**Kick-off memo: servo motor with brake, encoder and terminal box**

Our customers build packaging machines and delta robots. They need a brushless three-phase servo motor that indexes an axis all day, holds it when power goes and knows its position on restart. We expect to build 3,000 a year. It is a middle-priced product, so cost matters, but not ahead of life.

Ratings: 3 N m at standstill, 10.5 N m in short peaks, 1,250 W at 5,000 rpm, from a 400 V drive. The brake must hold 11 N m without power. The shaft end carries 500 N radially at its middle and 100 N axially. Bearings must last 15,000 hours at full speed under those loads. Position must stay absolute over 3,000 turns.

Mounting: IEC 60072 flange FF115 on a 100 mm square face, with a 95 mm pilot and four M8 cap screws put in from the motor's side. The shaft end is 19 k6 x 40 with a 6 mm key and an M6 centre thread. Hubs up to 80 mm across seat on its shoulder, in the mounting plane.

Room, cables apart: 270 mm behind the mounting plane, 100 mm above the shaft axis, and neighbouring motors at 115 mm centres. Mass is 8 kg at most.

Surroundings: IP65, air up to 40 °C, no coolant. The motor sits on an aluminium plate about 300 mm square and 12 mm thick.

Drive side: 24 V brake output, thermistor input, and 8 V sine/cosine feedback with RS-485. The screened cables are 12 mm and 9 mm thick; the thinner arrives with a 9.9 x 5 mm plug fitted. Fitters must wire the motor and exchange the encoder on site with hand tools.

We turn, mill, grind, wind and assemble in house. Outside suppliers cover castings, forgings, pressings, profiles, mouldings, sheet work, sintered parts, circuit boards and catalogue parts.

## Design

**What the ratings ask for**

At 5,000 rpm, 1,250 W is 2.4 N m, so standstill sets the continuous torque and the peaks and the brake set the grip of the joints. The 100 mm face and the M8 heads limit the body. A 13 mm head on the 115 mm circle reaches in to 57.5 - 6.5 = 51 mm from the axis. I make the body a 101 mm barrel with four flat lands 62 mm wide, which leaves 0.5 mm beside each head.

Inside that barrel I can fit a stator 88 mm across. An open lamination pack held by tie rods would allow a larger one, but 140 sheet edges would then have to keep water out. A closed aluminium housing seals at two joints and carries heat to the flange.

**Torque from a 50 mm bore**

The rotor is 49 mm across and 70 mm long, in a 50 mm bore. Three newton metres need an air-gap shear of 3 / (2π × 0.0245² × 0.07) = 11 kPa, reasonable without a fan.

I choose six poles and 18 slots. Nine slots with tooth coils would shorten the end turns, but their winding factor at six poles is 0.866, so the same torque needs 15% more current. Full-pitch coils cost 21 mm of end turns at each end, and the length allows it. With 156 turns of 0.8 mm wire a phase, I estimate 1 N m per ampere and 60 V per 1,000 rpm. That is 3 A at standstill, or 6 A/mm², and 300 V at full speed.

This slot count cogs strongly, by an estimated 1.4 N m. The rotor therefore has four packs, each turned 5° from the next, which together cover one slot pitch of 20° in quarter steps. One lamination with four keyways does this on a single straight key. The magnets are NdFeB arcs 3 mm thick under a 0.5 mm glass band. At full speed each 7.4 g magnet pulls 0.0074 × 0.0225 × 524² = 46 N, which puts about 5 MPa in the band.

Both cores are stamped from 0.5 mm M400-50A. The stator is shrunk in by 0.1 mm, but heat takes about 0.07 mm of that away, so I also pot it. At 10.5 N m the resin bond sees 10.5 / (0.0435 m × 0.018 m²), just under 0.014 MPa.

**Keeping a 0.3 mm brake gap**

From the front the order is seal, bearing, rotor, brake, bearing, encoder. A brake behind the rear bearing would push the encoder some 40 mm further out and magnify its run-out. In front of the bearing, the brake bolts straight to the rear shield.

The warm housing outgrows the shaft by about 0.15 mm. If the front bearing located the shaft, the brake gap would open by half. So the rear 6202 locates, beside the brake, and the front 6005 floats on a wave spring of 120 N, which exceeds the 100 N axial load. The rear bearing has C3 clearance, because its press fit and the encoder's taper both swell the inner ring.

The bearing centres are 166.5 mm apart and the load hangs 38 mm out. The front bearing takes 500 × 204.5 / 166.5 = 614 N and the rear 114 N. With 11.9 kN capacity the front lasts about 24,000 h. The rear sees 0.56 × 114 + 1.7 × 220 = 438 N equivalent, and with 8.06 kN lasts about 21,000 h. The shaft is C45; bending at the 19 mm shoulder is 32 × 10,000 / (π × 19³) = 15 MPa, or 45 MPa with a notch factor of 3 for the sharp corner, against a fatigue strength of about 250 MPa.

The brake is a bought permanent-magnet unit. Its hub slides on a key, so the gap is set with a feeler gauge on the bench, and two set screws lock it. At 11 N m the key's 6 mm of straight flank sees 1,100 / (2.5 × 6) = 73 MPa.

**Frame pieces at 3,000 a year**

The housing has one section along its length, so it is extruded in 6063-T6 and bored in one chucking, with seats of 86, 88 and 89 mm opening to the rear. Flange and rear shield carry bearings and have thick bosses. I have them gravity die cast in A356, with risers on the heavy parts, and turned. The thin rear cover and the box pieces are pressure die cast in A380. Spigots centre the frame pieces, and each has a 2 mm O-ring squeezed to 1.5 mm.

**Wiring two cables in a small box**

The box straddles the joint between housing and shield, so that motor leads rise in front of the bearing wall and brake and encoder leads behind it. No loose lead passes the turning armature. A gasket with a crossbar covers the joint.

Two ordinary glands would stand out further behind the box and have to pass the fitted plug. Instead the end cap squeezes one rubber block round both cables. With its screws slack, the lid slides back along the cables, and the fitter works on an open base with short cores. Both screens lie on a bare saddle under one clamp. A passive FR4 board separates the 400 V side from the signals. The earth core goes directly to a screw in the base. Two plugs close the entries until cables are fitted.

**Assembly and service**

The wound stator goes into the hot housing from the rear and is potted. The flange follows. The rotor is built up with the shield, bearings and brake, then guided in from the rear; the 47 mm front bearing passes the 50 mm bore. The encoder sits on a 1:10 taper with a central screw and a spring plate against rotation. To exchange it, the fitter removes four cover screws, levers the cover off at two notches, pulls one plug, and undoes the spring plate's two screws and the central screw. The taper still grips then, since it leans only 0.05 a side against a friction of about 0.15. So the encoder's hollow shaft runs on round the central screw's head, with an M10 x 1 jacking thread inside. The fitter drops a steel pin, 4 mm thick and 55 mm long, to the bottom of the motor shaft's tapped hole and drives a jacking screw against it. Pin and screw are packed with each spare encoder. The new encoder must be aligned to the poles.

**Check against the memo**

- Torque of 3 N m, and 10.5 N m peak: sized for both; to be tested.
- 1,250 W at 5,000 rpm from 400 V: an estimated 300 V of back-EMF lies below that, but the winding's own drop, largely at right angles to it, is still to be worked out; to be tested.
- Brake, 11 N m: equal to the unit's rating, with nothing in hand, so missed with the brake hot, when its magnets weaken. The supplier must guarantee 11 N m at about 100 °C, or a stronger and perhaps longer unit is needed. Its size, and the encoder's, must be confirmed with the suppliers.
- Shaft loads and 15,000 h: the fatigue life is met by calculation, about 21,000 h at the shorter-lived bearing; the life of the grease isn't shown. Standard grease loses half its life for each 15 K above 70 °C, so near 100 °C both bearings need a high-temperature grease, to be tested.
- Absolute position: met, 4,096 turns for 3,000.
- Mounting face and shaft end: met, with a 95 mm pilot, 9 mm holes on 115 mm, 19 k6 x 40, 6 mm key and M6. There is no room for plain washers under the M8 heads; a 16 mm washer would foul the barrel by 1 mm. The heads press on cast aluminium, so a safe tightening torque must be worked out.
- Hubs of 80 mm: met, with 1.5 mm behind the shoulder but only 1 mm all round to the pilot's cast inner wall.
- Length: met, 244.5 of 270 mm over the cap's screw heads. Height above the axis: met, 87.2 of 100 mm. Centres of 115 mm: met, 100.2 mm wide over the rating plate.
- Mass of 8 kg: met on paper, with about 7.1 kg for the pieces added up.
- IP65: to be tested, above all at the shaft seal and cable block.
- Air at 40 °C: to be tested. About 130 W leaves through 0.09 m² of motor and 0.18 m² of plate; at 10 W/m²K that is a 48 K rise on average. I expect about 96 °C at the housing and 111 °C in the winding, so the housing carries a warning label. The manual also requires a guard against touch, open enough to let the air through. A smaller plate means derating. Neighbours at 115 mm centres share the plate: with 0.07 m² each, the rise is 130 / (10 × 0.16) = 81 K, and the thermistors trip. Full power side by side is therefore missed; it needs more plate or a fan, and I must ask the buyer which.
- Drive signals: met in kind by the 8 V sine/cosine and RS-485 encoder, 24 V brake and PTC thermistors; the buyer must confirm 0.91 A for the brake.
- Cables: both jackets fit. The plug, 11.1 mm across its corners, passes the cap's 11.5 mm hole but must stretch the 8.7 mm hole in the rubber; to be tested.
- Site wiring and encoder exchange: to be tested with a fitter. The encoder must be bought with the jacking thread in its shaft, which its supplier has still to confirm.
- Cost: not costed; due before release.

The slot insulation is PET, which ranks below the class F resin around it. PET therefore sets the thermal limit of the winding, and the thermistors trip at 130 °C.

**Open points**

The model that follows doesn't have these yet, and they hold up its release:

- a brake that is sure to hold 11 N m at about 100 °C
- bearings with high-temperature grease
- cooling for motors side by side

design.py (build123d, millimetres) builds the pieces and their assembly, and ends with product, the parts list, where each made piece names the folder of its shop programs. Its other words: bodies: what moves as one, the first standing still; joins: how the copies of a body hold; joints: a tree, each at 0 in the pose drawn; flexible: thin and springy; cables: drawn only; order: each copy with the way it comes from, and how far; show: about six seconds of the product at work; stands: false if it is held, hung or bolted down; mounted: what a wall, door or bench holds; part_of: the larger machine; in_place: wound, tied or threaded where it sits; yearly: how many are made in a year; spec: the ratings, loads, sizes and flows of such a product; drives: what moves each axis; tools: tool points with their payload. Part 1 of 3:

FILE: design.py
"""Brushless servo motor, 3 N m, 5000 rpm, with holding brake, multiturn encoder and terminal box."""

from functools import cache
from math import cos, radians, sin, tan

from build123d import *


# Pieces on the motor's axis are built with z along it, toward the shaft end, and y up.
# A name that ends in _X is a station along the motor, from the flange face.

# Frame
FRAME = 100
AXIS_HEIGHT = FRAME / 2
LAND_W, LAND_CHAMFER, BARREL_D, EDGE_R = 62, 2.5, 101, 0.6
FLANGE_T, FLANGE_CORNER = 10, 3
HOUSING_L, SHIELD_L, COVER_T, COVER_CHAMFER = 172, 40, 8.5, 1
SHIELD_X = -FLANGE_T - HOUSING_L
COVER_X = SHIELD_X - SHIELD_L
DRAFT, CORE_DRAFT = 1.5, 3
LONG_DRAFT = 0.75  # the rear shield's sides narrow by 0.5 toward the cover
STOCK, GRAVITY_STOCK = 0.5, 1  # machining stock on pressure and on gravity die castings
LAND_STOCK = 0.5  # on the extrusion's top land
LEAD_IN = 0.5  # chamfer at each seat
SEAM = 0.5  # the broken edge at each end of the rear shield
PAST = FRAME * 0.72  # a radius beyond the frame's corners
LABEL_X, LABEL_AF, FILM_T = -23.5, 24, 0.2
RATING_X, RATING_SIZE = -130, (70, 36)  # on the far side

# Metric threads: pitch, tap drill, clearance hole
THREADS = {3: (0.5, 2.5, 3.4), 4: (0.7, 3.3, 4.5), 5: (0.8, 4.2, 5.5), 6: (1, 5, 6.6)}

# Mounting face: IEC 60072 flange FF115
PILOT_D, PILOT_H = 95, 3
MOUNT_PCD, MOUNT_D = 115, 9
# Inside the pilot, flange and seal stay behind the shaft's shoulder, so that a hub up to 80 across touches nothing that stands still
FLANGE_RECESS, RECESS_X, BOSS_X = (26, 42), -2, -1.5  # the recess's radii and floor; the faced boss round the seal
FLANGE_WEB, FLANGE_RIBS, RIB_T, RIB_X = 4.5, 8, 3, -14
FRONT_HUB_D, FRONT_HUB_X = 55, -25.5

# Spigots, each with an O-ring, and what draws them together
SPIGOT_D, SHIELD_SPIGOT_D, SPIGOT_L, SPIGOT_PLAY, SPIGOT_WALL = 86, 89, 7, 0.02, 4.5
CORD, GROOVE_W, GROOVE_DEPTH, GROOVE_AT = 2, 2.8, 1.5, 3.4
SHIELD_SCREW_AT = [(x, y) for x in (-44, 44) for y in (-24.5, 24.5)]
COVER_SCREW_AT = [(y, x) for x, y in SHIELD_SCREW_AT]
FLANGE_SCREW_AT = [(x, y) for x in (-26, 26) for y in (-44.5, 44.5)]
FLANGE_SEAT, SHIELD_SEAT, COVER_SEAT, COUNTERBORE = 5, 21, 4, {4: 7.5, 5: 9}  # metal under the heads; bores by thread
COVER_WALL, COVER_GROOVES = 3, [(0, 104), (90, 40), (180, 104), (270, 40)]  # grooves: middle and span in degrees
PRY_ANGLES, PRY_R, PRY_W, PRY_DEPTH = (45, 225), 46.5, 8, 1.5  # notches to lever the cover out of its greased O-ring
BLIND_TAP = {3: (6.5, 8.5), 4: (12.5, 15), 5: (11, 13.5)}  # depths of thread and drill
FRONT_DOWEL_AT, REAR_DOWEL_AT = SHIELD_SCREW_AT[2], COVER_SCREW_AT[1]
DOWEL_D, DOWEL_L, DOWEL_OUT, DOWEL_HOLE = 4, 10, 4, 4.1

# Stator: 18 slots, 6 poles
STATOR_D, STATOR_BORE, SHRINK_FIT, RELIEF_W = 88, 50, 0.1, 2
SHEET_T, SHEETS = 0.5, 140
STACK_L = SHEETS * SHEET_T
STACK_FRONT_X = -50
STACK_X, STACK_MIDDLE = STACK_FRONT_X - STACK_L, STACK_FRONT_X - STACK_L / 2
SLOTS, POLES = 18, 6
SLOT_R, SLOT_CENTRE, SLOT_NECK, SLOT_MOUTH = 3.6, 34.4, 26.2, 2.2
SLOT_PITCH, POLE_PITCH = 360 / SLOTS, 360 / POLES
LINER_T, LINER_OUT = 0.25, 3
WEDGE_T, WEDGE_CENTRE, WEDGE_LAP = 0.35, 28.2, 2.5  # a U whose legs lap inside the liner's: 4 of creepage from wire to tooth
# End turns in three tiers: first slot's angle, distance from the stack, height, mean radius, width
TIERS = {"U": (0, 10, 6, 38.7, 6.4), "V": (-40, 3.5, 6, 38.7, 6.4), "W": (-80, 16.5, 4.5, 31, 8.5)}
TURNS_R, TURNS_EDGE = TIERS["U"][3], 1.5
TAPED, WRAP_T, WRAP_MARGIN = "VU", 0.2, 5  # tape on these phases' coil ends, from 5 degrees past each slot, lies wherever two phases cross
TAPE_D, TAPE_W = 2 * (TURNS_R + WRAP_T) + TIERS["U"][4], 20
RISER_R, RISER, LINK_D = 31, (8, 5), 1.6
SENSOR_ANGLES, SENSOR_SIZE = {"U": 150, "V": 104, "W": 172}, (3, 8, 2.4)  # a bead on each phase
SPLICE_ANGLE, SPLICE_SIZE = 15, (4.6, 9, 3)
# Heat takes 0.07 off the shrink fit, so the stator is also potted in the housing. The resin is bonded to 18 000 mm2 of the bore,
# 0.014 MPa at peak torque, and keyed in the lead hole. At the rear it runs on as a guard round the brake's armature, with the leads cast in.
POTTING_BORE, FRONT_POTTING_L, REAR_POTTING_L, GUARD_BORE, GUARD_L = 51, 22, 24.5, 78, 42  # lengths from the stack

# Rotor
CORE_D, CORE_BORE, MAGNET_T, MAGNET_ARC, MAGNET_RINGS, BAND_T = 42, 24, 3, 50, 4, 0.5
ROTOR_PACK_L, MAGNET_L = STACK_L / MAGNET_RINGS, 17
POLE_RIB, CORE_HOLE_D, CORE_HOLE_R = (1, 3.2), 4, 17
CORE_KEY_L, CORE_PLAY = 63, 0.08
# Each of the four packs takes the key in another keyway, which skews it by a quarter of a slot and cancels the cogging
SKEW = SLOT_PITCH / MAGNET_RINGS
CORE_KEYWAYS = [rib * POLE_PITCH + (pack - 1.5) * SKEW for pack, rib in enumerate((0, 3, 1, 4))]
BALANCE_D, BALANCE_T, BALANCE_FIT = 47, 4, 0.04

# Shaft end: IEC 60072, 19 k6 x 40 from a square shoulder in the mounting plane, with a DIN 6885 A key and a DIN 332 centre thread
SHAFT_D, SHAFT_L, SHAFT_CHAMFER = 19, 40, 1
KEY_W, KEY_L, KEY_X, KEYWAY_DEPTH = 6, 28, 19, 3.5
KEY_FIT, HUB_KEYWAY_DEPTH = 0.03, 2.8  # P9 in the shaft
END_TAP, CENTRE_D = (16, 21), 9.6
COLLAR_D, NECK_D, SHAFT_REAR_X, JOURNAL_FIT, SLIP_FIT = 30, 23.5, -193, 0.01, 0.02

# Bearings (bore, outside, width, inner ring's outside), DIN 3760 seal, DIN 471 rings (groove diameter, groove width, thickness)
# The rear bearing locates the shaft, next to brake and encoder. The front one floats on a wave spring, which takes up the 0.15
# by which the warm housing outgrows the shaft. Under the shaft end's loads each lasts over 20 000 hours at 5000 rpm.
FRONT_BEARING, FRONT_BEARING_X = (25, 47, 12, 32), -24  # 6005, its rear face; it passes through the stator's bore
REAR_BEARING, REAR_BEARING_X = (15, 35, 11, 21.4), -190  # 6202, its rear face
REAR_SHOULDER_X = REAR_BEARING_X + REAR_BEARING[2]
SEAL, SEAL_STOP_D, SEAL_FIT = (25, 35, 7), 31, 0.2
SEAL_X = BOSS_X - SEAL[2]
SHAFT_RING, CORE_RING = (14.3, 1.1, 1), (22.9, 1.3, 1.2)
SHIM_T, BEARING_SHIM = 1, (25, 35)  # DIN 988, picked so that the brake body holds the rear bearing in its seat without end float
SHAFT_RING_X = REAR_BEARING_X - SHAFT_RING[2]
CORE_RING_X = STACK_X - BALANCE_T - CORE_RING[2]
WAVE_D, WAVE_BORE, WAVE_T, WAVES, WAVE_ROOM, WAVE_PRELOAD = 46.4, 39, 0.45, 4, 2, 0.3
SPRING_FLOOR_X = FRONT_BEARING_X + FRONT_BEARING[2] + WAVE_ROOM

# Rear shield: bearing wall between the brake and the encoder
SHIELD_WEB, REAR_HUB_D, REAR_HUB_L, REAR_LIP_D = 1.5, 43, 12.5, 29

# Brake: permanent magnet, 11 N m, released by 24 V. All between its gap and the locating bearing is steel, so warming leaves the gap as set.
BRAKE_D, BRAKE_BORE, BRAKE_L, BRAKE_GAP = 76, 31, 22, 0.3
BRAKE_X = REAR_SHOULDER_X + SHIM_T
BRAKE_PCD, BRAKE_TAP = 60, 9
BRAKE_LEAD_ANGLE, BRAKE_LEAD_D = 105, 8  # the leads leave its back on the screws' circle, by a hole in the shield that passes their plug
ARMATURE_X = BRAKE_X + BRAKE_L + BRAKE_GAP
HUB_BORE, HUB_D, HUB_L, HUB_KEY_L, HUB_TRAVEL = 20, 32, 18.5, 12, 2  # the hub slides on its key to set the gap
HUB_SCREW_Z, HUB_SCREW_ANGLES = 13.5, (210, 330)  # two set screws lock it there
ARMATURE_T, HUB_FLANGE_D, HUB_FLANGE_T = 4, 60, 3.5

# Encoder on a 1:10 taper, and its torque plate
ENCODER_D, ENCODER_L, ENCODER_PAD, ENCODER_SHAFT_D, ENCODER_SCREW_L, ENCODER_TAP = 50, 27, 1, 12, 45, 7
TAPER_D, TAPER_L, TAPER_TAP, ENCODER_SEAT_X = 9.25, 10, (23, 27), -218
JACK_D, JACK_X = 10, -226  # the encoder shaft's rear end, tapped M10 x 1 round the centre screw's head; a screw there pushes it off the taper
PLATE_X, PLATE_T, PLATE_BORE, PLATE_INNER_R, PLATE_OUTER_R, PLATE_EAR = -198, 0.3, 14, 19, 31, 8
LEAF_L, LEAF_W, LEAF_GAP = 32, 1, 1
ENCODER_X = PLATE_X - PLATE_T

# Terminal box; its pieces have x along the motor from the box's middle, and z up
BOX_X, BOX_L, BOX_W, BOX_R, BOX_RIM, BOX_WALL = -181, 85, 54, 2.5, 3, 2.5
GASKET_T, GASKET_GAP, GASKET_W = 1, 0.8, 3.2  # 50 Shore A; bare metal pads stop the lid at 20% squeeze and carry the earth across the joint
BASE_GASKET_T, FOOT_H = 2, 1.5  # bare feet do the same under the base: 0.5 of squeeze, on two milled lands that are level within 0.1
BASE_H, BASE_CHAMFER = 5.5, 0.5
BASE_FLOOR, SINK_D, FOOT_W, BASE_GASKET_W, SEAM_BAR = 3.5, 9, 7, 3.5, 5
BASE_Z = FRAME + FOOT_H
LID_Z = BASE_Z + BASE_H + GASKET_GAP
LID_H, LID_CREASE, LID_SHOULDER, NOSE_START, NOSE_R = 27, 12, (24.8, 24.2), 20.3, 5
PANEL_AT, PANEL_SIZE, PANEL_DEPTH = -5.7, (40, 24), 0.5
BLOCK_END, BLOCK_FRONT, BLOCK_STEP, BLOCK_H, BLOCK_TOP_W = -52.5, -33, 2.3, 29, 40
LEDGE_H, POCKET_R, CORNER_PAD = 4, 4.2, 7
LID_SCREW_AT = [(x, y) for x in (-38.5, 38.5) for y in (-23, 23)]
BASE_SCREW_AT = [(x, y) for x in (-27, 27) for y in (-17.5, 17.5)]
# The 400 V parts keep to the box's +y half; brake, thermistor and encoder to its -y half
FRONT_GROMMET_AT, REAR_GROMMET_AT, GROMMET = (29, 5), (-15, -12), (10, 13, 16, 1.5)  # bore, groove, outside, lip
LEAD_HOLE_D = 11.5  # passes the encoder's plug
BOARD_SCREW_AT, BOSS_D, BOSS_H, BOSS_TAP = [(-14, 13.3), (-2, -9.5), (26, -8)], 6.5, 9, (5.5, 7)
EARTH_AT, EARTH_BOSS_D, EARTH_BOSS_H, WASHER, WASHER_T, LOCK_WASHER_T = (-22, 1.5), 8, 8.5, (4.3, 9), 0.8, 0.5
ENTRY_H, CAP_T, CAP_BAND, CAP_PROUD, CAP_CHAMFER, CAP_SCREW_Y = 13.2, 7, 3.2, 0.4, 1, 21
CAP_X = BOX_X + BLOCK_END

# Cable entry. The end cap is the gland: its two screws squeeze a rubber block round both cables. While they are slack, cap, block
# and lid slide back along the cables, which are wired and clamped on the open base with short cores.
# Screened servo cable 4 G 1 + 2 x (2 x 0.5) and encoder cable 4 x 2 x 0.25: y, jacket, screen, hole in lid and cap
ENTRIES = {"power": (8.5, 12, 10, 13), "feedback": (-9.5, 9, 7, LEAD_HOLE_D)}
SEAL_POCKET, SEAL_DEPTH, SEAL_DRAFT = (33.6, 22, 8), 10.8, 2.5  # its floor: width, height, corner
CABLE_SEAL_L, CABLE_SEAL_PLAY, CABLE_SEAL_GRIP = 12, 0.4, 0.3  # free length; room to bulge; holes under the jackets
BLANK_HEAD, BLANK_WALL = 2.5, 1.5  # plugs shut the holes until the cables are fitted
SADDLE_H, SADDLE_SPAN, SADDLE_T = 14.5, 23, 3  # a bare rib on the base, on which both screens lie
CLAMP_AT, CLAMP_T, CLAMP_W, CLAMP_SPAN, CLAMP_CROWN = (-33.5, -1.25), 0.8, 7, 28, 9.2
CLAMP_TAP = (8.5, 10.5)
CLAMP_GAPS = {1: ENTRIES["power"][2] - 0.5, -1: ENTRIES["feedback"][2] - 0.5}  # by side
# The cables' centres (y, z) in the lid
ENTRY_AT = {name: (y, BASE_Z + SADDLE_H + screen / 2 - LID_Z) for name, (y, _, screen, _) in ENTRIES.items()}

# Terminal board. Connectors: middle of the pins (x, y), turn, pins in a row, rows, pitch, hole
BOARD_T = 1.6
BOARD_Z = BASE_Z + BOSS_H
BOARD_OUTLINE = [(-10, -21.5), (30, -21.5), (30, -3.5), (20, -3.5), (20, 21.5), (-18, 21.5), (-18, 9), (-10, 9)]
BOARD_HOLE_D = 3.2
PHASES, POWER_PITCH, TERMINAL_PITCH, PLUG_PITCH = 3, 7.5, 2.54, 2
POWER_Y, PLUG_Y = 9.5, -18.5
CONNECTORS = {  # both terminals face the cable entry
    "power header": ((3, POWER_Y), 90, PHASES, 1, POWER_PITCH, 1.4),
    "power terminal": ((-5.5, POWER_Y), 270, PHASES, 1, POWER_PITCH, 1.3),
    "brake header": ((-5, PLUG_Y), 0, 2, 1, PLUG_PITCH, 0.75),
    "thermistor header": ((25.2, PLUG_Y), 0, 2, 1, PLUG_PITCH, 0.75),
    "signal terminal": ((17, -9.5), 270, 4, 1, TERMINAL_PITCH, 1.1),
    "encoder header": ((4.4, PLUG_Y), 0, 4, 2, PLUG_PITCH, 0.75),
    "feedback socket": ((15.8, PLUG_Y), 180, 4, 2, PLUG_PITCH, 0.75),
}
HEADER_H, HEADER_FLOOR, PLUG_H = 6, 1.5, 8  # 2 mm headers and their plugs
POWER_HEADER, POWER_MOUTH, POWER_NOSE_L, POWER_PLUG_END, POWER_PLUG_H = (22.5, 12, 8.6), 10, 8.3, 19.9, 15  # mouth and end from the pins
POWER_WIRE_H, LUG_L, LUG_T = 4.5, 12, 0.8
POWER_WIRE, SIGNAL_WIRE, SLEEVE_D = 1.8, 1, 3


# ---- Shared features

ON_BASE = (Align.CENTER, Align.CENTER, Align.MIN)


def turned(contour):
    """A solid of revolution about z through the points (radius, z); a third number rounds that corner."""
    with BuildPart() as part:
        with BuildSketch(Plane.XZ) as section:
            Polygon(*[corner[:2] for corner in contour], align=None)
            for r, z, radius in [corner for corner in contour if len(corner) == 3]:
                fillet(section.vertices().sort_by_distance((r, z))[0], radius)
        revolve(axis=Axis.Z)
    return part.part


def ring(bore, outside, z0, z1):
    return turned([(bore / 2, z0), (outside / 2, z0), (outside / 2, z1), (bore / 2, z1)])


def bored(contour):
    """What a boring bar takes out inside the contour."""
    return turned([(0, contour[0][1]), *contour, (0, contour[-1][1])])


def faced(contour, way):
    """What a turning tool takes off outside the contour, at the end that looks along way."""
    beyond = contour[0][1] + way * 5
    return turned([(contour[0][0], beyond), *contour, (contour[-1][0], beyond)])


def drilled(d, depth):
    """A hole down from z = 0 that ends in a 140 degree drill point."""
    return turned([(0, 0), (d / 2, 0), (d / 2, -depth), (0, -depth - d / 2 * tan(radians(20)))])


def tapped(size, thread_depth, drill_depth):
    return drilled(THREADS[size][1], drill_depth) + ring(0, size, -thread_depth, 0)


def lean(height, angle=DRAFT):
    return height * tan(radians(angle))


def polar(radius, angle):
    return radius * cos(radians(angle)), radius * sin(radians(angle))


def diagonals(pcd):
    return [polar(pcd / 2, 45 + 90 * k) for k in range(4)]


def both_sides(half):
    return half + [(-x, y) for x, y in reversed(half)]


def spigot_contour(d, face, way, start_r):
    """End face, lead-in, seat and joint face of a spigot that stands on z = face."""
    r, end = (d - SPIGOT_PLAY) / 2, face + way * SPIGOT_L
    return [(start_r, end), (r - LEAD_IN, end), (r, end - way * LEAD_IN), (r, face), (PAST, face)]


def spigot_groove(d, face, way):
    """Root diameter and the two flanks of the spigot's O-ring groove."""
    middle = face + way * GROOVE_AT
    return d - 2 * GROOVE_DEPTH, middle - GROOVE_W / 2, middle + GROOVE_W / 2


def spigot_cut(d, face, way, start_r):
    root, z0, z1 = spigot_groove(d, face, way)
    return faced(spigot_contour(d, face, way, start_r), way) + ring(root, d + 2, z0, z1)


def seal_mouth(d, face, inward):
    """The 25 degree lead-in of a bore that takes an O-ring."""
    return [(d / 2 + 0.7, face), (d / 2, face + inward * 1.5)]


@cache
def frame_outline(corner=EDGE_R):
    """Four lands on a barrel; the corner recesses clear the mounting screws."""
    with BuildSketch() as outline:
        Rectangle(FRAME, LAND_W)
        Rectangle(LAND_W, FRAME)
        chamfer([v for v in outline.vertices() if max(abs(v.X), abs(v.Y)) > LAND_W / 2 + 1], LAND_CHAMFER)
        Circle(BARREL_D / 2)
        Rectangle(FRAME, FRAME, mode=Mode.INTERSECT)
        if corner:
            fillet(outline.vertices(), corner)
    return outline.sketch


def stocked_outline(stock):
    """With stock on the top land, which is milled for the base gasket."""
    with BuildSketch() as outline:
        add(frame_outline())
        Polygon(*both_sides([(LAND_W / 2 - LAND_CHAMFER - up, FRAME / 2 + up) for up in (-1, stock)]), align=None)
    return outline.sketch


def seam_cut(face, inset):
    """What breaks the outer edge of a rear joint face; the top land stays sharp, since the base gasket crosses it."""
    with BuildPart() as cut:
        with Locations((0, FRAME / 2 - LAND_CHAMFER, face)):
            Box(2 * FRAME, 2 * FRAME, SEAM + 0.2, align=(Align.CENTER, Align.MAX, Align.MIN))
        with BuildSketch(Plane.XY.offset(face)):
            offset(frame_outline(0), amount=-inset - SEAM, kind=Kind.INTERSECTION)
        extrude(amount=SEAM + 0.2, taper=-45, mode=Mode.SUBTRACT)
    return cut.part


# ---- Frame

FLANGE_SPIGOT = (SPIGOT_D, -FLANGE_T, -1, SPIGOT_D / 2 - SPIGOT_WALL - 2)
FLANGE_FACE = [(FLANGE_RECESS[1] - 2, PILOT_H), (PILOT_D / 2 - LEAD_IN, PILOT_H), (PILOT_D / 2, PILOT_H - LEAD_IN), (PILOT_D / 2, 0), (PAST, 0)]
FLANGE_BOSS_FACE = [(0, BOSS_X), (FLANGE_RECESS[0] + 2, BOSS_X)]
FLANGE_HUB_FACE = [(FRONT_BEARING[1] / 2 - 2, FRONT_HUB_X), (FRONT_HUB_D / 2 + 2, FRONT_HUB_X)]
FRONT_SEAT = [(FRONT_BEARING[1] / 2 + 1, FRONT_HUB_X), (FRONT_BEARING[1] / 2, FRONT_HUB_X + 1), (FRONT_BEARING[1] / 2, SPRING_FLOOR_X),
              (SEAL_STOP_D / 2, SPRING_FLOOR_X), (SEAL_STOP_D / 2, SEAL_X + 1)]
SEAL_SEAT = [(SEAL[1] / 2 + LEAD_IN, BOSS_X), (SEAL[1] / 2, BOSS_X - 1), (SEAL[1] / 2, SEAL_X), (SEAL_STOP_D / 2 - 1, SEAL_X)]


@cache
def flange_casting():
    stock = GRAVITY_STOCK
    back, front, pilot_r = -FLANGE_T - stock, PILOT_H + stock, PILOT_D / 2 + stock
    rim_r, rim_end, hub_r, hub_end = SPIGOT_D / 2 + stock, back - SPIGOT_L, FRONT_HUB_D / 2, FRONT_HUB_X - stock
    room_r = SPIGOT_D / 2 - SPIGOT_WALL
    seat_r = FRONT_BEARING[1] / 2 - stock
    with BuildPart() as casting:
        with BuildSketch(Plane.XY.offset(back)) as plate:
            Rectangle(FRAME, FRAME)
            chamfer(plate.vertices(), FLANGE_CORNER)
            fillet(plate.vertices(), 2 * EDGE_R)
        extrude(amount=FLANGE_T + 2 * stock, taper=DRAFT)
        add(turned([(0, 0), (pilot_r + 1, 0), (pilot_r + 1, stock), (pilot_r + 0.2, stock, 0.8), (pilot_r, front), (0, front)]))
        add(turned([(0, -FLANGE_T), (rim_r + 2, -FLANGE_T), (rim_r + 2, back), (rim_r + 0.3, back, 1), (rim_r, rim_end), (room_r + 0.4, rim_end),
                    (room_r + 0.2, RIB_X, 0.8), (hub_r + 0.6, RIB_X, 0.8), (hub_r, hub_end), (0, hub_end)]))
        inner, outer = FLANGE_RECESS
        add(bored([(inner, BOSS_X + stock), (inner + 1.5, RECESS_X, 1.5), (outer - 1.5, RECESS_X, 1.5), (outer, front)]), mode=Mode.SUBTRACT)
        # The boss is cast solid, to carry a riser
        add(bored([(seat_r, hub_end), (seat_r - 0.7, SPRING_FLOOR_X - stock, 1)]), mode=Mode.SUBTRACT)
        with BuildPart(mode=Mode.SUBTRACT) as pockets:
            with BuildSketch(Plane.XY.offset(RIB_X)) as bays:
                Circle(room_r - 0.7)
                Circle(hub_r + 1.5, mode=Mode.SUBTRACT)
                with PolarLocations(0, FLANGE_RIBS // 2, angular_range=180):
                    Rectangle(FRAME, RIB_T, mode=Mode.SUBTRACT)
                fillet(bays.vertices(), 2.5)
            extrude(amount=RECESS_X - FLANGE_WEB - RIB_X, taper=CORE_DRAFT)
            fillet(pockets.edges().group_by(Axis.Z)[-1], 1.5)
    return casting.part


def make_flange():
    with BuildPart() as flange:
        add(flange_casting())
        add([faced(FLANGE_FACE, 1), faced(FLANGE_BOSS_FACE, 1), spigot_cut(*FLANGE_SPIGOT), faced(FLANGE_HUB_FACE, -1)], mode=Mode.SUBTRACT)
        add([bored(FRONT_SEAT), bored(SEAL_SEAT)], mode=Mode.SUBTRACT)
        with Locations(*diagonals(MOUNT_PCD)):
            Hole(MOUNT_D / 2)
        with Locations(*FLANGE_SCREW_AT):
            CounterBoreHole(THREADS[4][2] / 2, COUNTERBORE[4] / 2, FLANGE_T - FLANGE_SEAT)
        with Locations(Location((*FRONT_DOWEL_AT, -FLANGE_T), (180, 0, 0))):
            add(drilled(DOWEL_HOLE, DOWEL_OUT + 1), mode=Mode.SUBTRACT)
    return flange.part


HOUSING_BORE = [*seal_mouth(SHIELD_SPIGOT_D, 0, 1), (SHIELD_SPIGOT_D / 2, STACK_X - SHIELD_X - 4), (STATOR_D / 2, STACK_X - SHIELD_X - 2),
                (STATOR_D / 2, STACK_FRONT_X - SHIELD_X), (SPIGOT_D / 2, STACK_FRONT_X - SHIELD_X), (SPIGOT_D / 2, HOUSING_L - 1)]
HOUSING_MOUTH = seal_mouth(SPIGOT_D, HOUSING_L, -1)
STATOR_RELIEF = (STATOR_D + 0.6, STACK_FRONT_X - SHIELD_X - RELIEF_W, STACK_FRONT_X - SHIELD_X)
# Under the terminal box, (x, z) from the seam between housing and shield: the lead holes and the screws
FRONT_LEAD_HOLE, REAR_LEAD_HOLE = ((y, BOX_X - SHIELD_X + x) for x, y in (FRONT_GROMMET_AT, REAR_GROMMET_AT))
FRONT_BASE_SCREWS, REAR_BASE_SCREWS = ([(y, BOX_X - SHIELD_X + x) for x, y in BASE_SCREW_AT if x * way > 0] for way in (1, -1))
TOP_WALL = 14  # depth that opens the top land into the bore


def on_top_land(x, z):
    return Location((x, FRAME / 2, z), (-90, 0, 0))


def make_housing():
    with BuildPart() as housing:
        extrude(frame_outline(), HOUSING_L)
        with Locations(*[(x, y, HOUSING_L) for x, y in FLANGE_SCREW_AT]):
            add(tapped(4, *BLIND_TAP[4]), mode=Mode.SUBTRACT)
        with Locations(*[Location((x, y, 0), (180, 0, 0)) for x, y in SHIELD_SCREW_AT]):
            add(tapped(5, *BLIND_TAP[5]), mode=Mode.SUBTRACT)
        add([bored(HOUSING_BORE), bored(HOUSING_MOUTH), ring(0, *STATOR_RELIEF), seam_cut(0, 0)], mode=Mode.SUBTRACT)
        with Locations(on_top_land(*FRONT_LEAD_HOLE)):
            Hole(LEAD_HOLE_D / 2, TOP_WALL)
        with Locations(*[on_top_land(*at) for at in FRONT_BASE_SCREWS]):
            Hole(4 / 2, TOP_WALL)
        with Locations(Location((*REAR_DOWEL_AT, 0), (180, 0, 0)), Location((*FRONT_DOWEL_AT, HOUSING_L))):
            add([drilled(DOWEL_D - 0.2, DOWEL_L - DOWEL_OUT + 1), ring(0, DOWEL_D, DOWEL_OUT - DOWEL_L, 0)], mode=Mode.SUBTRACT)
    return housing.part


SHIELD_SPIGOT = (SHIELD_SPIGOT_D, 0, 1, BRAKE_D / 2 - 2)
BRAKE_FLOOR, BEARING_FLOOR, PLATE_SEAT = BRAKE_X - SHIELD_X, REAR_BEARING_X - SHIELD_X, PLATE_X - SHIELD_X
REAR_SEAT = [(BRAKE_D / 2 + LEAD_IN, SPIGOT_L), (BRAKE_D / 2, SPIGOT_L - LEAD_IN), (BRAKE_D / 2, BRAKE_FLOOR),
             (REAR_BEARING[1] / 2 + LEAD_IN, BRAKE_FLOOR), (REAR_BEARING[1] / 2, BRAKE_FLOOR - LEAD_IN), (REAR_BEARING[1] / 2, BEARING_FLOOR),
             (REAR_LIP_D / 2, BEARING_FLOOR), (REAR_LIP_D / 2, -REAR_HUB_L - 1)]
SHIELD_FACE = [(SPIGOT_D / 2 - 3, -SHIELD_L), (PAST, -SHIELD_L)]
COVER_SEAT_BORE = [*seal_mouth(SPIGOT_D, -SHIELD_L, 1), (SPIGOT_D / 2, SPIGOT_L + 1 - SHIELD_L), (SPIGOT_D / 2 - 2, SPIGOT_L + 3 - SHIELD_L)]
PLATE_SCREW_AT = [(-PLATE_OUTER_R, 0), (PLATE_OUTER_R, 0)]
ENCODER_SCREW_AT = [(0, -PLATE_INNER_R), (0, PLATE_INNER_R)]
BRAKE_LEAD_AT = polar(BRAKE_PCD / 2, BRAKE_LEAD_ANGLE)
PRY_AT = [polar(PRY_R + PRY_W / 2, angle) for angle in PRY_ANGLES]
SHIELD_TAPER = lean(SHIELD_L + GRAVITY_STOCK, LONG_DRAFT)


@cache
def shield_casting():
    stock = GRAVITY_STOCK
    rear, front = -SHIELD_L - stock, SPIGOT_L + stock
    rim_r, room_r, hub_r = SHIELD_SPIGOT_D / 2 + stock, SPIGOT_D / 2 - stock, REAR_HUB_D / 2
    brake_r, lip_r = BRAKE_D / 2 - stock, REAR_LIP_D / 2 - stock
    with BuildPart() as casting:
        with BuildSketch(Plane.XY.offset(stock)):
            add(stocked_outline(stock + 0.5))
        extrude(amount=rear - stock, taper=LONG_DRAFT)
        add(turned([(0, 0), (rim_r + 2, 0), (rim_r + 2, stock), (rim_r + 0.3, stock, 1), (rim_r, front), (0, front)]))
        with BuildPart(mode=Mode.SUBTRACT):
            add(turned([(0, rear), (room_r, rear), (room_r - 1.4, -SHIELD_WEB, 2), (hub_r + 0.6, -SHIELD_WEB, 2), (hub_r, -REAR_HUB_L), (0, -REAR_HUB_L)]))
            # Two ribs carry the torque plate
            with BuildSketch(Plane.XY.offset(PLATE_SEAT - stock)):
                with PolarLocations(room_r, 2):
                    SlotCenterToCenter(2 * (room_r - PLATE_OUTER_R), BOSS_D)
            extrude(amount=-PLATE_SEAT, taper=-CORE_DRAFT, mode=Mode.SUBTRACT)
        # The web is cast shut, to carry a riser
        add(bored([(brake_r, front), (brake_r - 0.3, BRAKE_FLOOR + stock, 1)]), mode=Mode.SUBTRACT)
        add(bored([(lip_r, -REAR_HUB_L), (lip_r - 0.6, -SHIELD_WEB, 2)]), mode=Mode.SUBTRACT)
    return casting.part


def make_rear_shield():
    with BuildPart() as shield:
        add(shield_casting())
        add([spigot_cut(*SHIELD_SPIGOT), bored(REAR_SEAT), faced(SHIELD_FACE, -1), bored(COVER_SEAT_BORE), seam_cut(-SHIELD_L, SHIELD_TAPER)], mode=Mode.SUBTRACT)
        with Locations(*[Location((*at, -SHIELD_L), (180, 0, 0)) for at in SHIELD_SCREW_AT]):
            CounterBoreHole(THREADS[5][2] / 2, COUNTERBORE[5] / 2, SHIELD_L - SHIELD_SEAT)
        with Locations(*[Location((*at, -SHIELD_L), (180, 0, 0)) for at in COVER_SCREW_AT]):
            add(tapped(4, *BLIND_TAP[4]), mode=Mode.SUBTRACT)
        with Locations(*diagonals(BRAKE_PCD)):
            Hole(THREADS[4][2] / 2)
        with Locations(BRAKE_LEAD_AT):
            Hole(BRAKE_LEAD_D / 2)
        with Locations(*[(*at, -SHIELD_L) for at in PRY_AT]):
            Cylinder(PRY_W / 2, PRY_DEPTH, align=ON_BASE, mode=Mode.SUBTRACT)
        with Locations(*[Location((*at, PLATE_SEAT), (180, 0, 0)) for at in PLATE_SCREW_AT]):
            add([ring(0, PLATE_EAR + 4, 0, 2), tapped(3, *BLIND_TAP[3])], mode=Mode.SUBTRACT)
        with Locations(REAR_DOWEL_AT):
            add(drilled(DOWEL_HOLE, DOWEL_OUT + 1), mode=Mode.SUBTRACT)
        split(bisect_by=Plane.XZ.offset(-FRAME / 2))
        with Locations(on_top_land(*REAR_LEAD_HOLE)):
            Hole(LEAD_HOLE_D / 2, TOP_WALL)
        with Locations(*[on_top_land(*at) for at in REAR_BASE_SCREWS]):
            Hole(4 / 2, TOP_WALL)
    return shield.part


COVER_SPIGOT = (SPIGOT_D, 0, 1, SPIGOT_D / 2 - SPIGOT_WALL - 2)


@cache
def cover_casting():
    rim_r, room_r, front = SPIGOT_D / 2 + STOCK, SPIGOT_D / 2 - SPIGOT_WALL, SPIGOT_L + STOCK
    with BuildPart() as casting:
        with BuildSketch(Plane.XY.offset(STOCK)):
            add(frame_outline())
        extrude(amount=COVER_CHAMFER - COVER_T - STOCK, taper=DRAFT)
        extrude(casting.faces().sort_by(Axis.Z)[0], COVER_CHAMFER, taper=20)
        add(turned([(0, STOCK), (rim_r + 0.3, STOCK), (rim_r, front), (0, front)]))
        add(bored([(room_r + 0.7, front), (room_r, COVER_WALL - COVER_T, 1.5)]), mode=Mode.SUBTRACT)
        # A groove under each land and cored screw holes keep the rim thin
        with BuildPart(mode=Mode.SUBTRACT) as grooves:
            with BuildSketch(Plane.XY.offset(COVER_WALL - COVER_T)):
                for middle, span in COVER_GROOVES:
                    SlotArc(Edge.make_circle(rim_r + 2.2, start_angle=middle - span / 2, end_angle=middle + span / 2), 2)
            extrude(amount=COVER_T - COVER_WALL + STOCK, taper=-4.5)
            fillet(grooves.edges().group_by(Axis.Z)[0], 0.8)
        with Locations(*COVER_SCREW_AT):
            add(bored([(3.3, -COVER_T), (3, -COVER_SEAT - STOCK, 0.8), (1.9, -COVER_SEAT - STOCK), (1.5, STOCK)]), mode=Mode.SUBTRACT)
    return casting.part


def make_rear_cover():
    with BuildPart() as cover:
        add(cover_casting())
        add(spigot_cut(*COVER_SPIGOT), mode=Mode.SUBTRACT)
        with Locations(*[Location((*at, -COVER_T), (180, 0, 0)) for at in COVER_SCREW_AT]):
            CounterBoreHole(THREADS[4][2] / 2, COUNTERBORE[4] / 2, COVER_T - COVER_SEAT)
    return cover.part


def make_warning_label():
    with BuildPart() as label:
        with BuildSketch():
            RegularPolygon(LABEL_AF / 2, 8, major_radius=False, rotation=22.5)
        extrude(amount=FILM_T)
    return label.part


def make_rating_plate():
    with BuildPart() as plate:
        with BuildSketch():
            RectangleRounded(*RATING_SIZE, 2)
        extrude(amount=FILM_T)
    return plate.part


# ---- Terminal box


def side_y(z):
    return BOX_W / 2 - lean(z)


BLOCK_SHOULDER = (BLOCK_TOP_W / 2 + BLOCK_H - BOX_W / 2) / (1 - lean(1))  # where the 45 degree chamfer meets the side
BLOCK_SECTION = both_sides([(side_y(LEDGE_H) - LEDGE_H, 0), (side_y(LEDGE_H), LEDGE_H), (side_y(BLOCK_SHOULDER), BLOCK_SHOULDER), (BLOCK_TOP_W / 2, BLOCK_H)])


def screw_pockets(grow):
    """Plan of the lid's screw pockets: open corners in front, round-ended notches behind."""
    r = POCKET_R + grow
    with BuildSketch() as pockets:
        for x, y in LID_SCREW_AT:
            out = 10 if y > 0 else -10
            if x > 0:
                with Locations((x + 10, y + out)):
                    RectangleRounded(20 + 2 * r, 20 + 2 * r, r)
            else:
                SlotCenterPoint((x, y + out), (x, y), 2 * r)
    return pockets.sketch


@cache
def lid_room():
    half_l, half_w, roof = BOX_L / 2 - BOX_RIM, BOX_W / 2 - BOX_RIM, LID_H - BOX_WALL
    with BuildPart() as room:
        with BuildSketch(Plane.YZ):
            Polygon(*both_sides([(half_w, -STOCK), (half_w - lean(LID_CREASE, 2), LID_CREASE - 1), (LID_SHOULDER[0] - BOX_RIM, roof)]), align=None)
        extrude(amount=BOX_L, both=True)
        with BuildSketch(Plane.XZ):
            Polygon((-half_l, -STOCK), (half_l, -STOCK), (half_l - lean(LID_CREASE, 2), LID_CREASE - 1), (NOSE_START - 1, roof), (lean(roof, 2) - half_l, roof), align=None)
        extrude(amount=BOX_W, both=True, mode=Mode.INTERSECT)
        fillet([e for e in room.edges() if e.center().Z > LID_CREASE and e.center().X > 5 - half_l and abs(e.center().Y) > 1], 1.5)
        with BuildSketch(Plane.XY.offset(-STOCK)):
            add(screw_pockets(BOX_WALL - 0.2))
        extrude(amount=BLOCK_H, taper=-2, mode=Mode.SUBTRACT)
    return room.part


@cache
def lid_tunnel():
    """The cable seal's pocket, and a hole for each cable in its floor."""
    with BuildPart() as tunnel:
        with BuildSketch(Plane.YZ.offset(BLOCK_END + SEAL_DEPTH)):
            with Locations((0, BLOCK_H / 2)):
                RectangleRounded(*SEAL_POCKET)
        extrude(amount=-SEAL_DEPTH - STOCK, taper=-SEAL_DRAFT)
        with BuildSketch(Plane.YZ.offset(BLOCK_END + SEAL_DEPTH + 2 * BOX_WALL)):
            for name, (*_, hole) in ENTRIES.items():
                with Locations(ENTRY_AT[name]):
                    Circle(hole / 2 - 0.1)
        extrude(amount=-2 * BOX_WALL, taper=-5)
        # Beside the pocket the walls are cored out above and below each screw, and the screw holes are started
        with BuildSketch(Plane.YZ.offset(BLOCK_END - STOCK)):
            with Locations((-CAP_SCREW_Y, ENTRY_H), (CAP_SCREW_Y, ENTRY_H)):
                Circle(1.5)
            with Locations((0, ENTRY_H + 0.5)):
                with GridLocations(2 * CAP_SCREW_Y, 13, 2, 2):
                    Circle(2.4)
        extrude(amount=7.5, taper=CORE_DRAFT)
    return tunnel.part


@cache
def lid_casting():
    half_l = BOX_L / 2
    with BuildPart() as casting:
        # Hood: drafted walls that lean in above the crease, chamfered top edges, sloping nose
        with BuildSketch(Plane.XY.offset(-STOCK)):
            RectangleRounded(BOX_L + 2 * lean(STOCK), 2 * side_y(-STOCK), BOX_R)
        extrude(amount=BLOCK_H + STOCK, taper=DRAFT)
        with BuildSketch(Plane.YZ):
            Polygon(*both_sides([(BOX_W, -1), (BOX_W, LID_CREASE), (side_y(LID_CREASE), LID_CREASE), LID_SHOULDER, (BLOCK_TOP_W / 2, BLOCK_H)]), align=None)
        extrude(amount=BOX_L, both=True, mode=Mode.INTERSECT)
        with BuildSketch(Plane.XZ) as above:
            Polygon((BLOCK_FRONT, BLOCK_H), (BLOCK_FRONT + BLOCK_STEP, LID_H), (NOSE_START, LID_H), (half_l - lean(LID_CREASE), LID_CREASE), (BOX_L, LID_CREASE), (BOX_L, BLOCK_H), align=None)
            fillet(above.vertices().sort_by_distance((NOSE_START, LID_H))[0], NOSE_R)
        extrude(amount=BOX_W, both=True, mode=Mode.SUBTRACT)
        # Entry block
        with BuildSketch(Plane.YZ.offset(BLOCK_END - STOCK)):
            Polygon(*BLOCK_SECTION, align=None)
        extrude(amount=LID_SCREW_AT[0][0] - BLOCK_END)
        with BuildSketch(Plane.XY.offset(LEDGE_H)):
            add(screw_pockets(0))
        extrude(amount=BLOCK_H, taper=-DRAFT, mode=Mode.SUBTRACT)
        with BuildSketch(Plane.XY.offset(LID_H)):
            with Locations((PANEL_AT, 0)):
                RectangleRounded(*PANEL_SIZE, 1)
        extrude(amount=-PANEL_DEPTH, taper=20, mode=Mode.SUBTRACT)
        add([lid_room(), lid_tunnel()], mode=Mode.SUBTRACT)
    return casting.part


def make_box_lid():
    with BuildPart() as lid:
        add(lid_casting())
        split(bisect_by=Plane.XY)
        split(bisect_by=Plane.YZ.offset(BLOCK_END))
        with Locations(*LID_SCREW_AT):
            Hole(THREADS[4][2] / 2)
        with Locations(*[Location((BLOCK_END, y, ENTRY_H), (0, -90, 0)) for y in (-CAP_SCREW_Y, CAP_SCREW_Y)]):
            Hole(4 / 2, LID_SCREW_AT[0][0] - BLOCK_END)
    return lid.part


def block_outline(grow, corner):
    """The entry block's eight sides, about the cap screws' height."""
    with BuildSketch() as outline:
        Polygon(*[(y, z - ENTRY_H) for y, z in BLOCK_SECTION], align=None)
        if grow:
            offset(amount=grow, kind=Kind.INTERSECTION)
        fillet(outline.vertices(), corner)
    return outline.sketch


# The cables' centres and holes in the end cap
CAP_HOLES = [((y, z - ENTRY_H), ENTRIES[name][3]) for name, (y, z) in ENTRY_AT.items()]


@cache
def cap_casting():
    with BuildPart() as casting:
        with BuildSketch(Plane.XY.offset(STOCK)):
            add(block_outline(CAP_PROUD, 1.6))
        extrude(amount=-CAP_BAND - STOCK, taper=2.5)
        with BuildSketch(Plane.XY.offset(-CAP_BAND)):
            add(block_outline(-0.1, 1.6))
        extrude(amount=CAP_BAND - CAP_T, taper=CORE_DRAFT)
        chamfer(casting.edges().group_by(Axis.Z)[0], CAP_CHAMFER)
        for at, hole in CAP_HOLES:
            with Locations(at):
                add(bored([(hole / 2, STOCK), (hole / 2 + 0.4, 1 - CAP_T), (hole / 2 + 1, -CAP_T)]), mode=Mode.SUBTRACT)
    return casting.part


def make_end_cap():
    with BuildPart() as cap:
        add(cap_casting())
        split(bisect_by=Plane.XY, keep=Keep.BOTTOM)
        with Locations((-CAP_SCREW_Y, 0), (CAP_SCREW_Y, 0)):
            Hole(THREADS[4][2] / 2)
    return cap.part


def make_cable_seal():
    """55 Shore A. The cap shortens it by a tenth, which fills its pocket and grips the jackets; the encoder's plug stretches through it."""
    width, height, corner = SEAL_POCKET
    with BuildPart() as seal:
        with BuildSketch():
            with Locations((0, BLOCK_H / 2 - ENTRY_H)):
                RectangleRounded(width - 2 * CABLE_SEAL_PLAY, height - 2 * CABLE_SEAL_PLAY, corner - CABLE_SEAL_PLAY)
        extrude(amount=-CABLE_SEAL_L, taper=-SEAL_DRAFT)
        for (at, _), (_, jacket, *_) in zip(CAP_HOLES, ENTRIES.values()):
            r = (jacket - CABLE_SEAL_GRIP) / 2
            with Locations(at):
                add(bored([(r, 0), (r, 1 - CABLE_SEAL_L), (r + LEAD_IN, -CABLE_SEAL_L)]), mode=Mode.SUBTRACT)
    return seal.part


def box_plan(inset, corner_cut, radius=0.5):
    """The box's plan, set in from its sides and cut back round the four lid screws."""
    with BuildSketch() as plan:
        Rectangle(BOX_L - 2 * inset, BOX_W - 2 * inset)
        with GridLocations(BOX_L, BOX_W, 2, 2):
            RectangleRounded(2 * corner_cut, 2 * corner_cut, corner_cut - max(4, inset + radius + 0.1), mode=Mode.SUBTRACT)
        fillet([v for v in plan.vertices() if abs(v.X) > BOX_L / 2 - inset - 0.01 or abs(v.Y) > BOX_W / 2 - inset - 0.01], radius)
    return plan.sketch


@cache
def base_casting():
    top = BASE_H + GASKET_GAP + STOCK
    with BuildPart() as casting:
        with BuildSketch(Plane.XY.offset(top)):
            RectangleRounded(BOX_L, BOX_W, BOX_R)
        extrude(amount=-top - STOCK, taper=DRAFT)
        chamfer(casting.edges().group_by(Axis.Z)[0], BASE_CHAMFER + STOCK)
        with BuildSketch(Plane.XY.offset(-STOCK)):
            with Locations(*BASE_SCREW_AT):
                RectangleRounded(FOOT_W + 3 * STOCK, FOOT_W + 3 * STOCK, 1)
        extrude(amount=-FOOT_H, taper=10)
        with BuildPart(mode=Mode.SUBTRACT) as tray:
            with BuildSketch(Plane.XY.offset(BASE_FLOOR)):
                add(box_plan(BOX_RIM + 0.6, CORNER_PAD + GASKET_W + 0.6, 1.5))
            extrude(amount=top - BASE_FLOOR)
            draft(tray.faces() - tray.faces().filter_by(Plane.XY), Plane.XY.offset(BASE_FLOOR), -4.5)
            fillet(tray.edges().group_by(Axis.Z)[0], 0.8)
        with BuildSketch(Plane.XY.offset(SADDLE_H)):
            with Locations((CLAMP_AT[0], 0)):
                SlotOverall(SADDLE_SPAN, SADDLE_T, rotation=90)
        extrude(amount=BASE_FLOOR - SADDLE_H, taper=-CORE_DRAFT)
        for places, d, height in ((BOARD_SCREW_AT, BOSS_D, BOSS_H), ([EARTH_AT], EARTH_BOSS_D, EARTH_BOSS_H), ([CLAMP_AT], BOSS_D - 0.5, SADDLE_H)):
            root = d / 2 + lean(height - BASE_FLOOR, CORE_DRAFT) + 0.05
            with Locations(*places):
                add(turned([(0, 1), (root + 0.6, 1), (root + 0.6, BASE_FLOOR), (root, BASE_FLOOR, 0.5), (d / 2, height), (0, height)]))
    return casting.part


def make_box_base():
    with BuildPart() as base:
        add(base_casting())
        # Each base screw clamps through a foot
        split(bisect_by=Plane.XY.offset(-FOOT_H))
        with BuildSketch():
            Rectangle(BOX_L, BOX_W)
            with Locations(*BASE_SCREW_AT):
                Rectangle(FOOT_W, FOOT_W, mode=Mode.SUBTRACT)
        extrude(amount=-BASE_GASKET_T, mode=Mode.SUBTRACT)
        # The rim takes the gasket; four corner pads stop the lid at the right squeeze
        with BuildSketch(Plane.XY.offset(BASE_H)):
            add(box_plan(-1, CORNER_PAD))
            add(box_plan(BOX_RIM + 1, CORNER_PAD + GASKET_W + 1), mode=Mode.SUBTRACT)
        extrude(amount=BOSS_H, mode=Mode.SUBTRACT)
        with Locations(*[(x, y, BASE_H + GASKET_GAP) for x, y in LID_SCREW_AT]):
            Cylinder(CORNER_PAD, BOSS_H, align=ON_BASE, mode=Mode.SUBTRACT)
        with Locations(*LID_SCREW_AT, EARTH_AT):
            Hole(4 / 2)
        with Locations(*[(x, y, BOSS_H) for x, y in BOARD_SCREW_AT]):
            add(tapped(3, *BOSS_TAP), mode=Mode.SUBTRACT)
        with Locations((*CLAMP_AT, SADDLE_H)):
            add(tapped(3, *CLAMP_TAP), mode=Mode.SUBTRACT)
        with Locations(*[(x, y, BASE_FLOOR) for x, y in BASE_SCREW_AT]):
            CounterSinkHole(THREADS[4][2] / 2, SINK_D / 2, counter_sink_angle=90)
        with Locations(FRONT_GROMMET_AT, REAR_GROMMET_AT):
            Hole(GROMMET[1] / 2)
    return base.part


def make_base_gasket():
    """A frame, with a bar that covers the seam between housing and shield."""
    with BuildPart() as gasket:
        with BuildSketch():
            RectangleRounded(BOX_L - BOX_RIM, BOX_W - BOX_RIM, 1.5)
            add(box_plan(BOX_RIM / 2 + BASE_GASKET_W, CORNER_PAD + GASKET_W), mode=Mode.SUBTRACT)
            with Locations((SHIELD_X - BOX_X, 0)):
                Rectangle(SEAM_BAR, BOX_W - BOX_RIM)
        extrude(amount=BASE_GASKET_T)
    return gasket.part


def make_lid_gasket():
    with BuildPart() as gasket:
        with BuildSketch():
            add(box_plan(0.2, CORNER_PAD + 0.2))
            add(box_plan(0.2 + GASKET_W, CORNER_PAD + 0.2 + GASKET_W), mode=Mode.SUBTRACT)
        extrude(amount=GASKET_T)
    return gasket.part


def make_shield_clamp():
    """A hat section; its wings press the screens of both cables onto the base's saddle."""
    leg, crown = (CLAMP_CROWN - CLAMP_T) / 2, CLAMP_T / 2
    right, left = ([(side * CLAMP_SPAN / 2, crown + gap), (side * leg, crown + gap), (side * leg, crown)] for side, gap in CLAMP_GAPS.items())
    with BuildPart() as clamp:
        with BuildSketch(Plane.XZ):
            with BuildLine():
                FilletPolyline(*right, *left[::-1], radius=1.5 * CLAMP_T)
            trace(line_width=CLAMP_T)
        extrude(amount=CLAMP_W / 2, both=True)
        Hole(THREADS[3][2] / 2)
    return clamp.part


# ---- Stator


def slot_section(inset, start):
    """A slot along +x, from the radius start to its round bottom; its flanks leave parallel teeth."""
    r, half = SLOT_R - inset, radians(SLOT_PITCH / 2)
    neck = (r + (start - SLOT_CENTRE) * sin(half)) / cos(half)
    x, y = SLOT_CENTRE - r * sin(half), r * cos(half)
    with BuildSketch() as slot:
        with BuildLine():
            Polyline((x, y), (start, neck), (start, -neck), (x, -y))
            ThreePointArc((x, -y), (SLOT_CENTRE + r, 0), (x, y))
        make_face()
    return slot.sketch


WEDGE_R = SLOT_R - LINER_T - (SLOT_CENTRE - WEDGE_CENTRE) * sin(radians(SLOT_PITCH / 2))
WEDGE_END = WEDGE_CENTRE - WEDGE_R * sin(radians(SLOT_PITCH / 2)) + WEDGE_LAP * cos(radians(SLOT_PITCH / 2))


def slot_neck(inset, lap):
    """The round that closes a lined slot at its mouth, and a length lap of the flanks."""
    r, half = WEDGE_R - inset, radians(SLOT_PITCH / 2)
    x, y = WEDGE_CENTRE - r * sin(half), r * cos(half)
    end_x, end_y = x + lap * cos(half), y + lap * sin(half)
    with BuildSketch() as neck:
        with BuildLine():
            Polyline((x, y), (end_x, end_y), (end_x, -end_y), (x, -y))
            ThreePointArc((x, -y), (WEDGE_CENTRE - r, 0), (x, y))
        make_face()
    return neck.sketch


def make_stator_lamination():
    with BuildPart() as lamination:
        with BuildSketch():
            Circle((STATOR_D + SHRINK_FIT) / 2)
            Circle(STATOR_BORE / 2, mode=Mode.SUBTRACT)
            with PolarLocations(0, SLOTS):
                add(slot_section(0, SLOT_NECK), mode=Mode.SUBTRACT)
            with PolarLocations(SLOT_NECK, SLOTS):
                Rectangle(4, SLOT_MOUTH, mode=Mode.SUBTRACT)
        extrude(amount=SHEET_T)
    return lamination.part

def make_slot_liner():
    with BuildPart() as liner:
        with BuildSketch():
            add(slot_section(0, SLOT_NECK))
            add(slot_section(LINER_T, SLOT_NECK - 1), mode=Mode.SUBTRACT)
        extrude(amount=STACK_L + 2 * LINER_OUT)
    return liner.part


def make_slot_wedge():
    with BuildPart() as wedge:
        with BuildSketch():
            add(slot_neck(0, WEDGE_LAP))
            add(slot_neck(WEDGE_T, WEDGE_LAP + 1), mode=Mode.SUBTRACT)
        extrude(amount=STACK_L + 2 * LINER_OUT)
    return wedge.part


def make_phase_tape():
    """Wrapped round a coil's end, from one slot to the other."""
    *_, height, radius, width = TIERS["U"]
    with BuildPart() as tape:
        with BuildSketch(Plane.XZ.rotated((0, 0, WRAP_MARGIN))):
            with Locations((radius, 0)):
                RectangleRounded(width + 2 * WRAP_T, height + 2 * WRAP_T, TURNS_EDGE + WRAP_T)
                RectangleRounded(width, height, TURNS_EDGE, mode=Mode.SUBTRACT)
        revolve(axis=Axis.Z, revolution_arc=POLE_PITCH - 2 * WRAP_MARGIN)
    return tape.part


def make_end_tape():
    """Two layers that insulate the end turns from the housing."""
    return ring(TAPE_D, TAPE_D + 2 * LINER_T, 0, TAPE_W)


@cache
def winding(phase):
    """Three coils in series, each 52 turns round three teeth; z = 0 is the middle of the stack."""
    first, gap, height, radius, width = TIERS[phase]
    bar_end, tier = STACK_L / 2 + LINER_OUT + 0.2, STACK_L / 2 + gap
    with BuildPart() as coil:
        with BuildSketch(Plane.XY.offset(tier)):
            SlotArc(Edge.make_circle(radius, start_angle=0, end_angle=POLE_PITCH), width)
        extrude(amount=height)
        fillet(coil.edges().filter_by(Plane.XY), TURNS_EDGE)
        with BuildSketch(Plane.XY.offset(bar_end)):
            with PolarLocations(RISER_R, 2, angular_range=2 * POLE_PITCH):
                SlotOverall(*RISER)
        extrude(amount=tier + height - 0.6 - bar_end)
        if radius > RISER_R:
            with BuildSketch(Plane.XY.offset(tier + 0.6)):
                with PolarLocations((RISER_R + radius) / 2, 2, angular_range=2 * POLE_PITCH):
                    Rectangle(radius - RISER_R, RISER[1])
            extrude(amount=height - 1.2)
        with BuildSketch():
            with PolarLocations(0, 2, angular_range=2 * POLE_PITCH):
                add(slot_section(LINER_T, WEDGE_END))
                add(slot_neck(WEDGE_T, WEDGE_LAP + 1))
        extrude(amount=bar_end)
        mirror(about=Plane.XY)
    with BuildPart() as coils:
        with PolarLocations(0, POLES // 2, start_angle=first):
            add(coil.part)
        for after in (3, 5):
            with BuildSketch(Plane.XZ.rotated((0, 0, first + after * POLE_PITCH))):
                with Locations((radius, -tier - height / 2)):
                    Circle(LINK_D / 2)
            revolve(axis=Axis.Z, revolution_arc=POLE_PITCH)
    return coils.part


def make_winding_u():
    return winding("U")


def make_winding_v():
    return winding("V")


def make_winding_w():
    return winding("W")


def sleeved(size):
    with BuildPart() as part:
        Box(*size, align=ON_BASE)
        fillet(part.edges().filter_by(Axis.Y), 0.8)
    return part.part


def make_thermistor():
    return sleeved(SENSOR_SIZE)


def make_star_splice():
    return sleeved(SPLICE_SIZE)


def tier_depth(phase):
    """From the stack to the outer face of a phase's end turns, with their tape."""
    return sum(TIERS[phase][1:3]) + WRAP_T * (phase in TAPED)


def on_end_turns(phase, angle):
    return Location((*polar(TIERS[phase][3], angle), -STACK_L / 2 - tier_depth(phase))) * Rot(0, 0, angle) * Rot(180, 0, 0)


# Places in the stator, from the middle of the stack
SLOT_PLACES = [Pos(0, 0, -STACK_L / 2 - LINER_OUT) * Rot(0, 0, k * SLOT_PITCH) for k in range(SLOTS)]
WRAP_PLACES = [Pos(0, 0, way * (STACK_L / 2 + gap + height / 2)) * Rot(0, 0, first + 2 * k * POLE_PITCH)
               for first, gap, height, *_ in map(TIERS.get, TAPED) for way in (1, -1) for k in range(POLES // 2)]
TAPE_PLACES = [Pos(0, 0, STACK_L / 2), Pos(0, 0, -STACK_L / 2 - TAPE_W)]
SENSOR_PLACES = [on_end_turns(*sensor) for sensor in SENSOR_ANGLES.items()]
SPLICE_PLACE = on_end_turns("U", SPLICE_ANGLE)


@cache
def cast_in():
    """All that the resin flows round."""
    placed = ((make_slot_liner(), SLOT_PLACES), (make_slot_wedge(), SLOT_PLACES), (make_phase_tape(), WRAP_PLACES), (make_end_tape(), TAPE_PLACES),
              (make_thermistor(), SENSOR_PLACES), (make_star_splice(), [SPLICE_PLACE]))
    return [*map(winding, TIERS), *[place * piece for piece, places in placed for place in places]]


def lead_room(cable):
    """The room that a lead takes as far as the box's floor, in the stator's coordinates."""
    way = [place for _, *place in cable["through"] if place[0][2] <= BASE_Z + BASE_FLOOR + GROMMET[3]]
    points = [Vector(place[0]) for place in way]
    chords = [after - before for before, after in zip([points[0], *points], [*points[1:], points[-1]])]
    headings = [(Vector(place[1]) if place[1:] else chord).normalized() for place, chord in zip(way, chords)]
    with BuildPart() as room:
        with BuildLine():
            for start, end, out, into in zip(points, points[1:], headings, headings[1:]):
                reach = (end - start).length / 3
                Bezier(start, start + out * reach, end - into * reach, end)
        with BuildSketch(Plane(points[0], z_dir=headings[0])):
            Circle(cable["d"] / 2 + 0.1)
        sweep()
    return IN_STATOR.inverse() * room.part


# Both ends are one pour round a mandrel, under vacuum; the resin that joins them through the slots isn't drawn
def make_front_potting():
    with BuildPart() as potting:
        add(ring(POTTING_BORE, SPIGOT_D, STACK_L / 2, STACK_L / 2 + FRONT_POTTING_L))
        add(cast_in(), mode=Mode.SUBTRACT)
    return potting.part


def make_rear_potting():
    face, hole_z = -STACK_L / 2, SHIELD_X + FRONT_LEAD_HOLE[1] - STACK_MIDDLE
    with BuildPart() as potting:
        add(turned([(POTTING_BORE / 2, face), (STATOR_D / 2, face), (STATOR_D / 2, face - 2), (SHIELD_SPIGOT_D / 2, face - 4), (SHIELD_SPIGOT_D / 2, face - GUARD_L),
                    (GUARD_BORE / 2 + 1, face - GUARD_L), (GUARD_BORE / 2, face - GUARD_L + 2), (GUARD_BORE / 2, face - REAR_POTTING_L, 2), (POTTING_BORE / 2, face - REAR_POTTING_L)]))
        # It plugs the lead hole, which keeps the brake's dust out of the box
        with Locations(on_top_land(FRONT_LEAD_HOLE[0], hole_z)):
            add(ring(0, LEAD_HOLE_D, (GUARD_BORE - FRAME) / 2 + 1, -1))
        for lead in POTTED_LEADS:
            add(lead_room(lead), mode=Mode.SUBTRACT)
        add(cast_in(), mode=Mode.SUBTRACT)
    return potting.part


# ---- Rotor

# The shaft's steps from its tip: diameter, and where each ends
SHAFT_STEPS = [(SHAFT_D + JOURNAL_FIT, 0), (SEAL[0] - SLIP_FIT, SPRING_FLOOR_X), (FRONT_BEARING[0] + JOURNAL_FIT, FRONT_BEARING_X), (COLLAR_D, STACK_FRONT_X + BALANCE_T),
               (CORE_BORE + BALANCE_FIT, CORE_RING_X - 3.5), (NECK_D, ARMATURE_X + HUB_L + HUB_TRAVEL), (HUB_BORE - SLIP_FIT, REAR_SHOULDER_X),
               (REAR_BEARING[0] + JOURNAL_FIT, SHAFT_REAR_X)]
RING_GROOVES = [(d, z, z + width) for (d, width, _), z in ((CORE_RING, CORE_RING_X), (SHAFT_RING, SHAFT_RING_X))]
TAPER = [(TAPER_D / 2, SHAFT_REAR_X), (TAPER_D / 2 - TAPER_L / 20, SHAFT_REAR_X + TAPER_L)]
TAPER_PILOT = (8.25, TAPER_L + 1)
# Keyways: middle, length, floor's distance from the axis
OUTPUT_KEYWAY = (KEY_X, KEY_L, SHAFT_D / 2 - KEYWAY_DEPTH)
HUB_KEYWAY = (ARMATURE_X + HUB_L / 2, HUB_KEY_L, HUB_BORE / 2 - KEYWAY_DEPTH)
CORE_KEYWAY = (STACK_MIDDLE, CORE_KEY_L, CORE_BORE / 2 - KEYWAY_DEPTH)
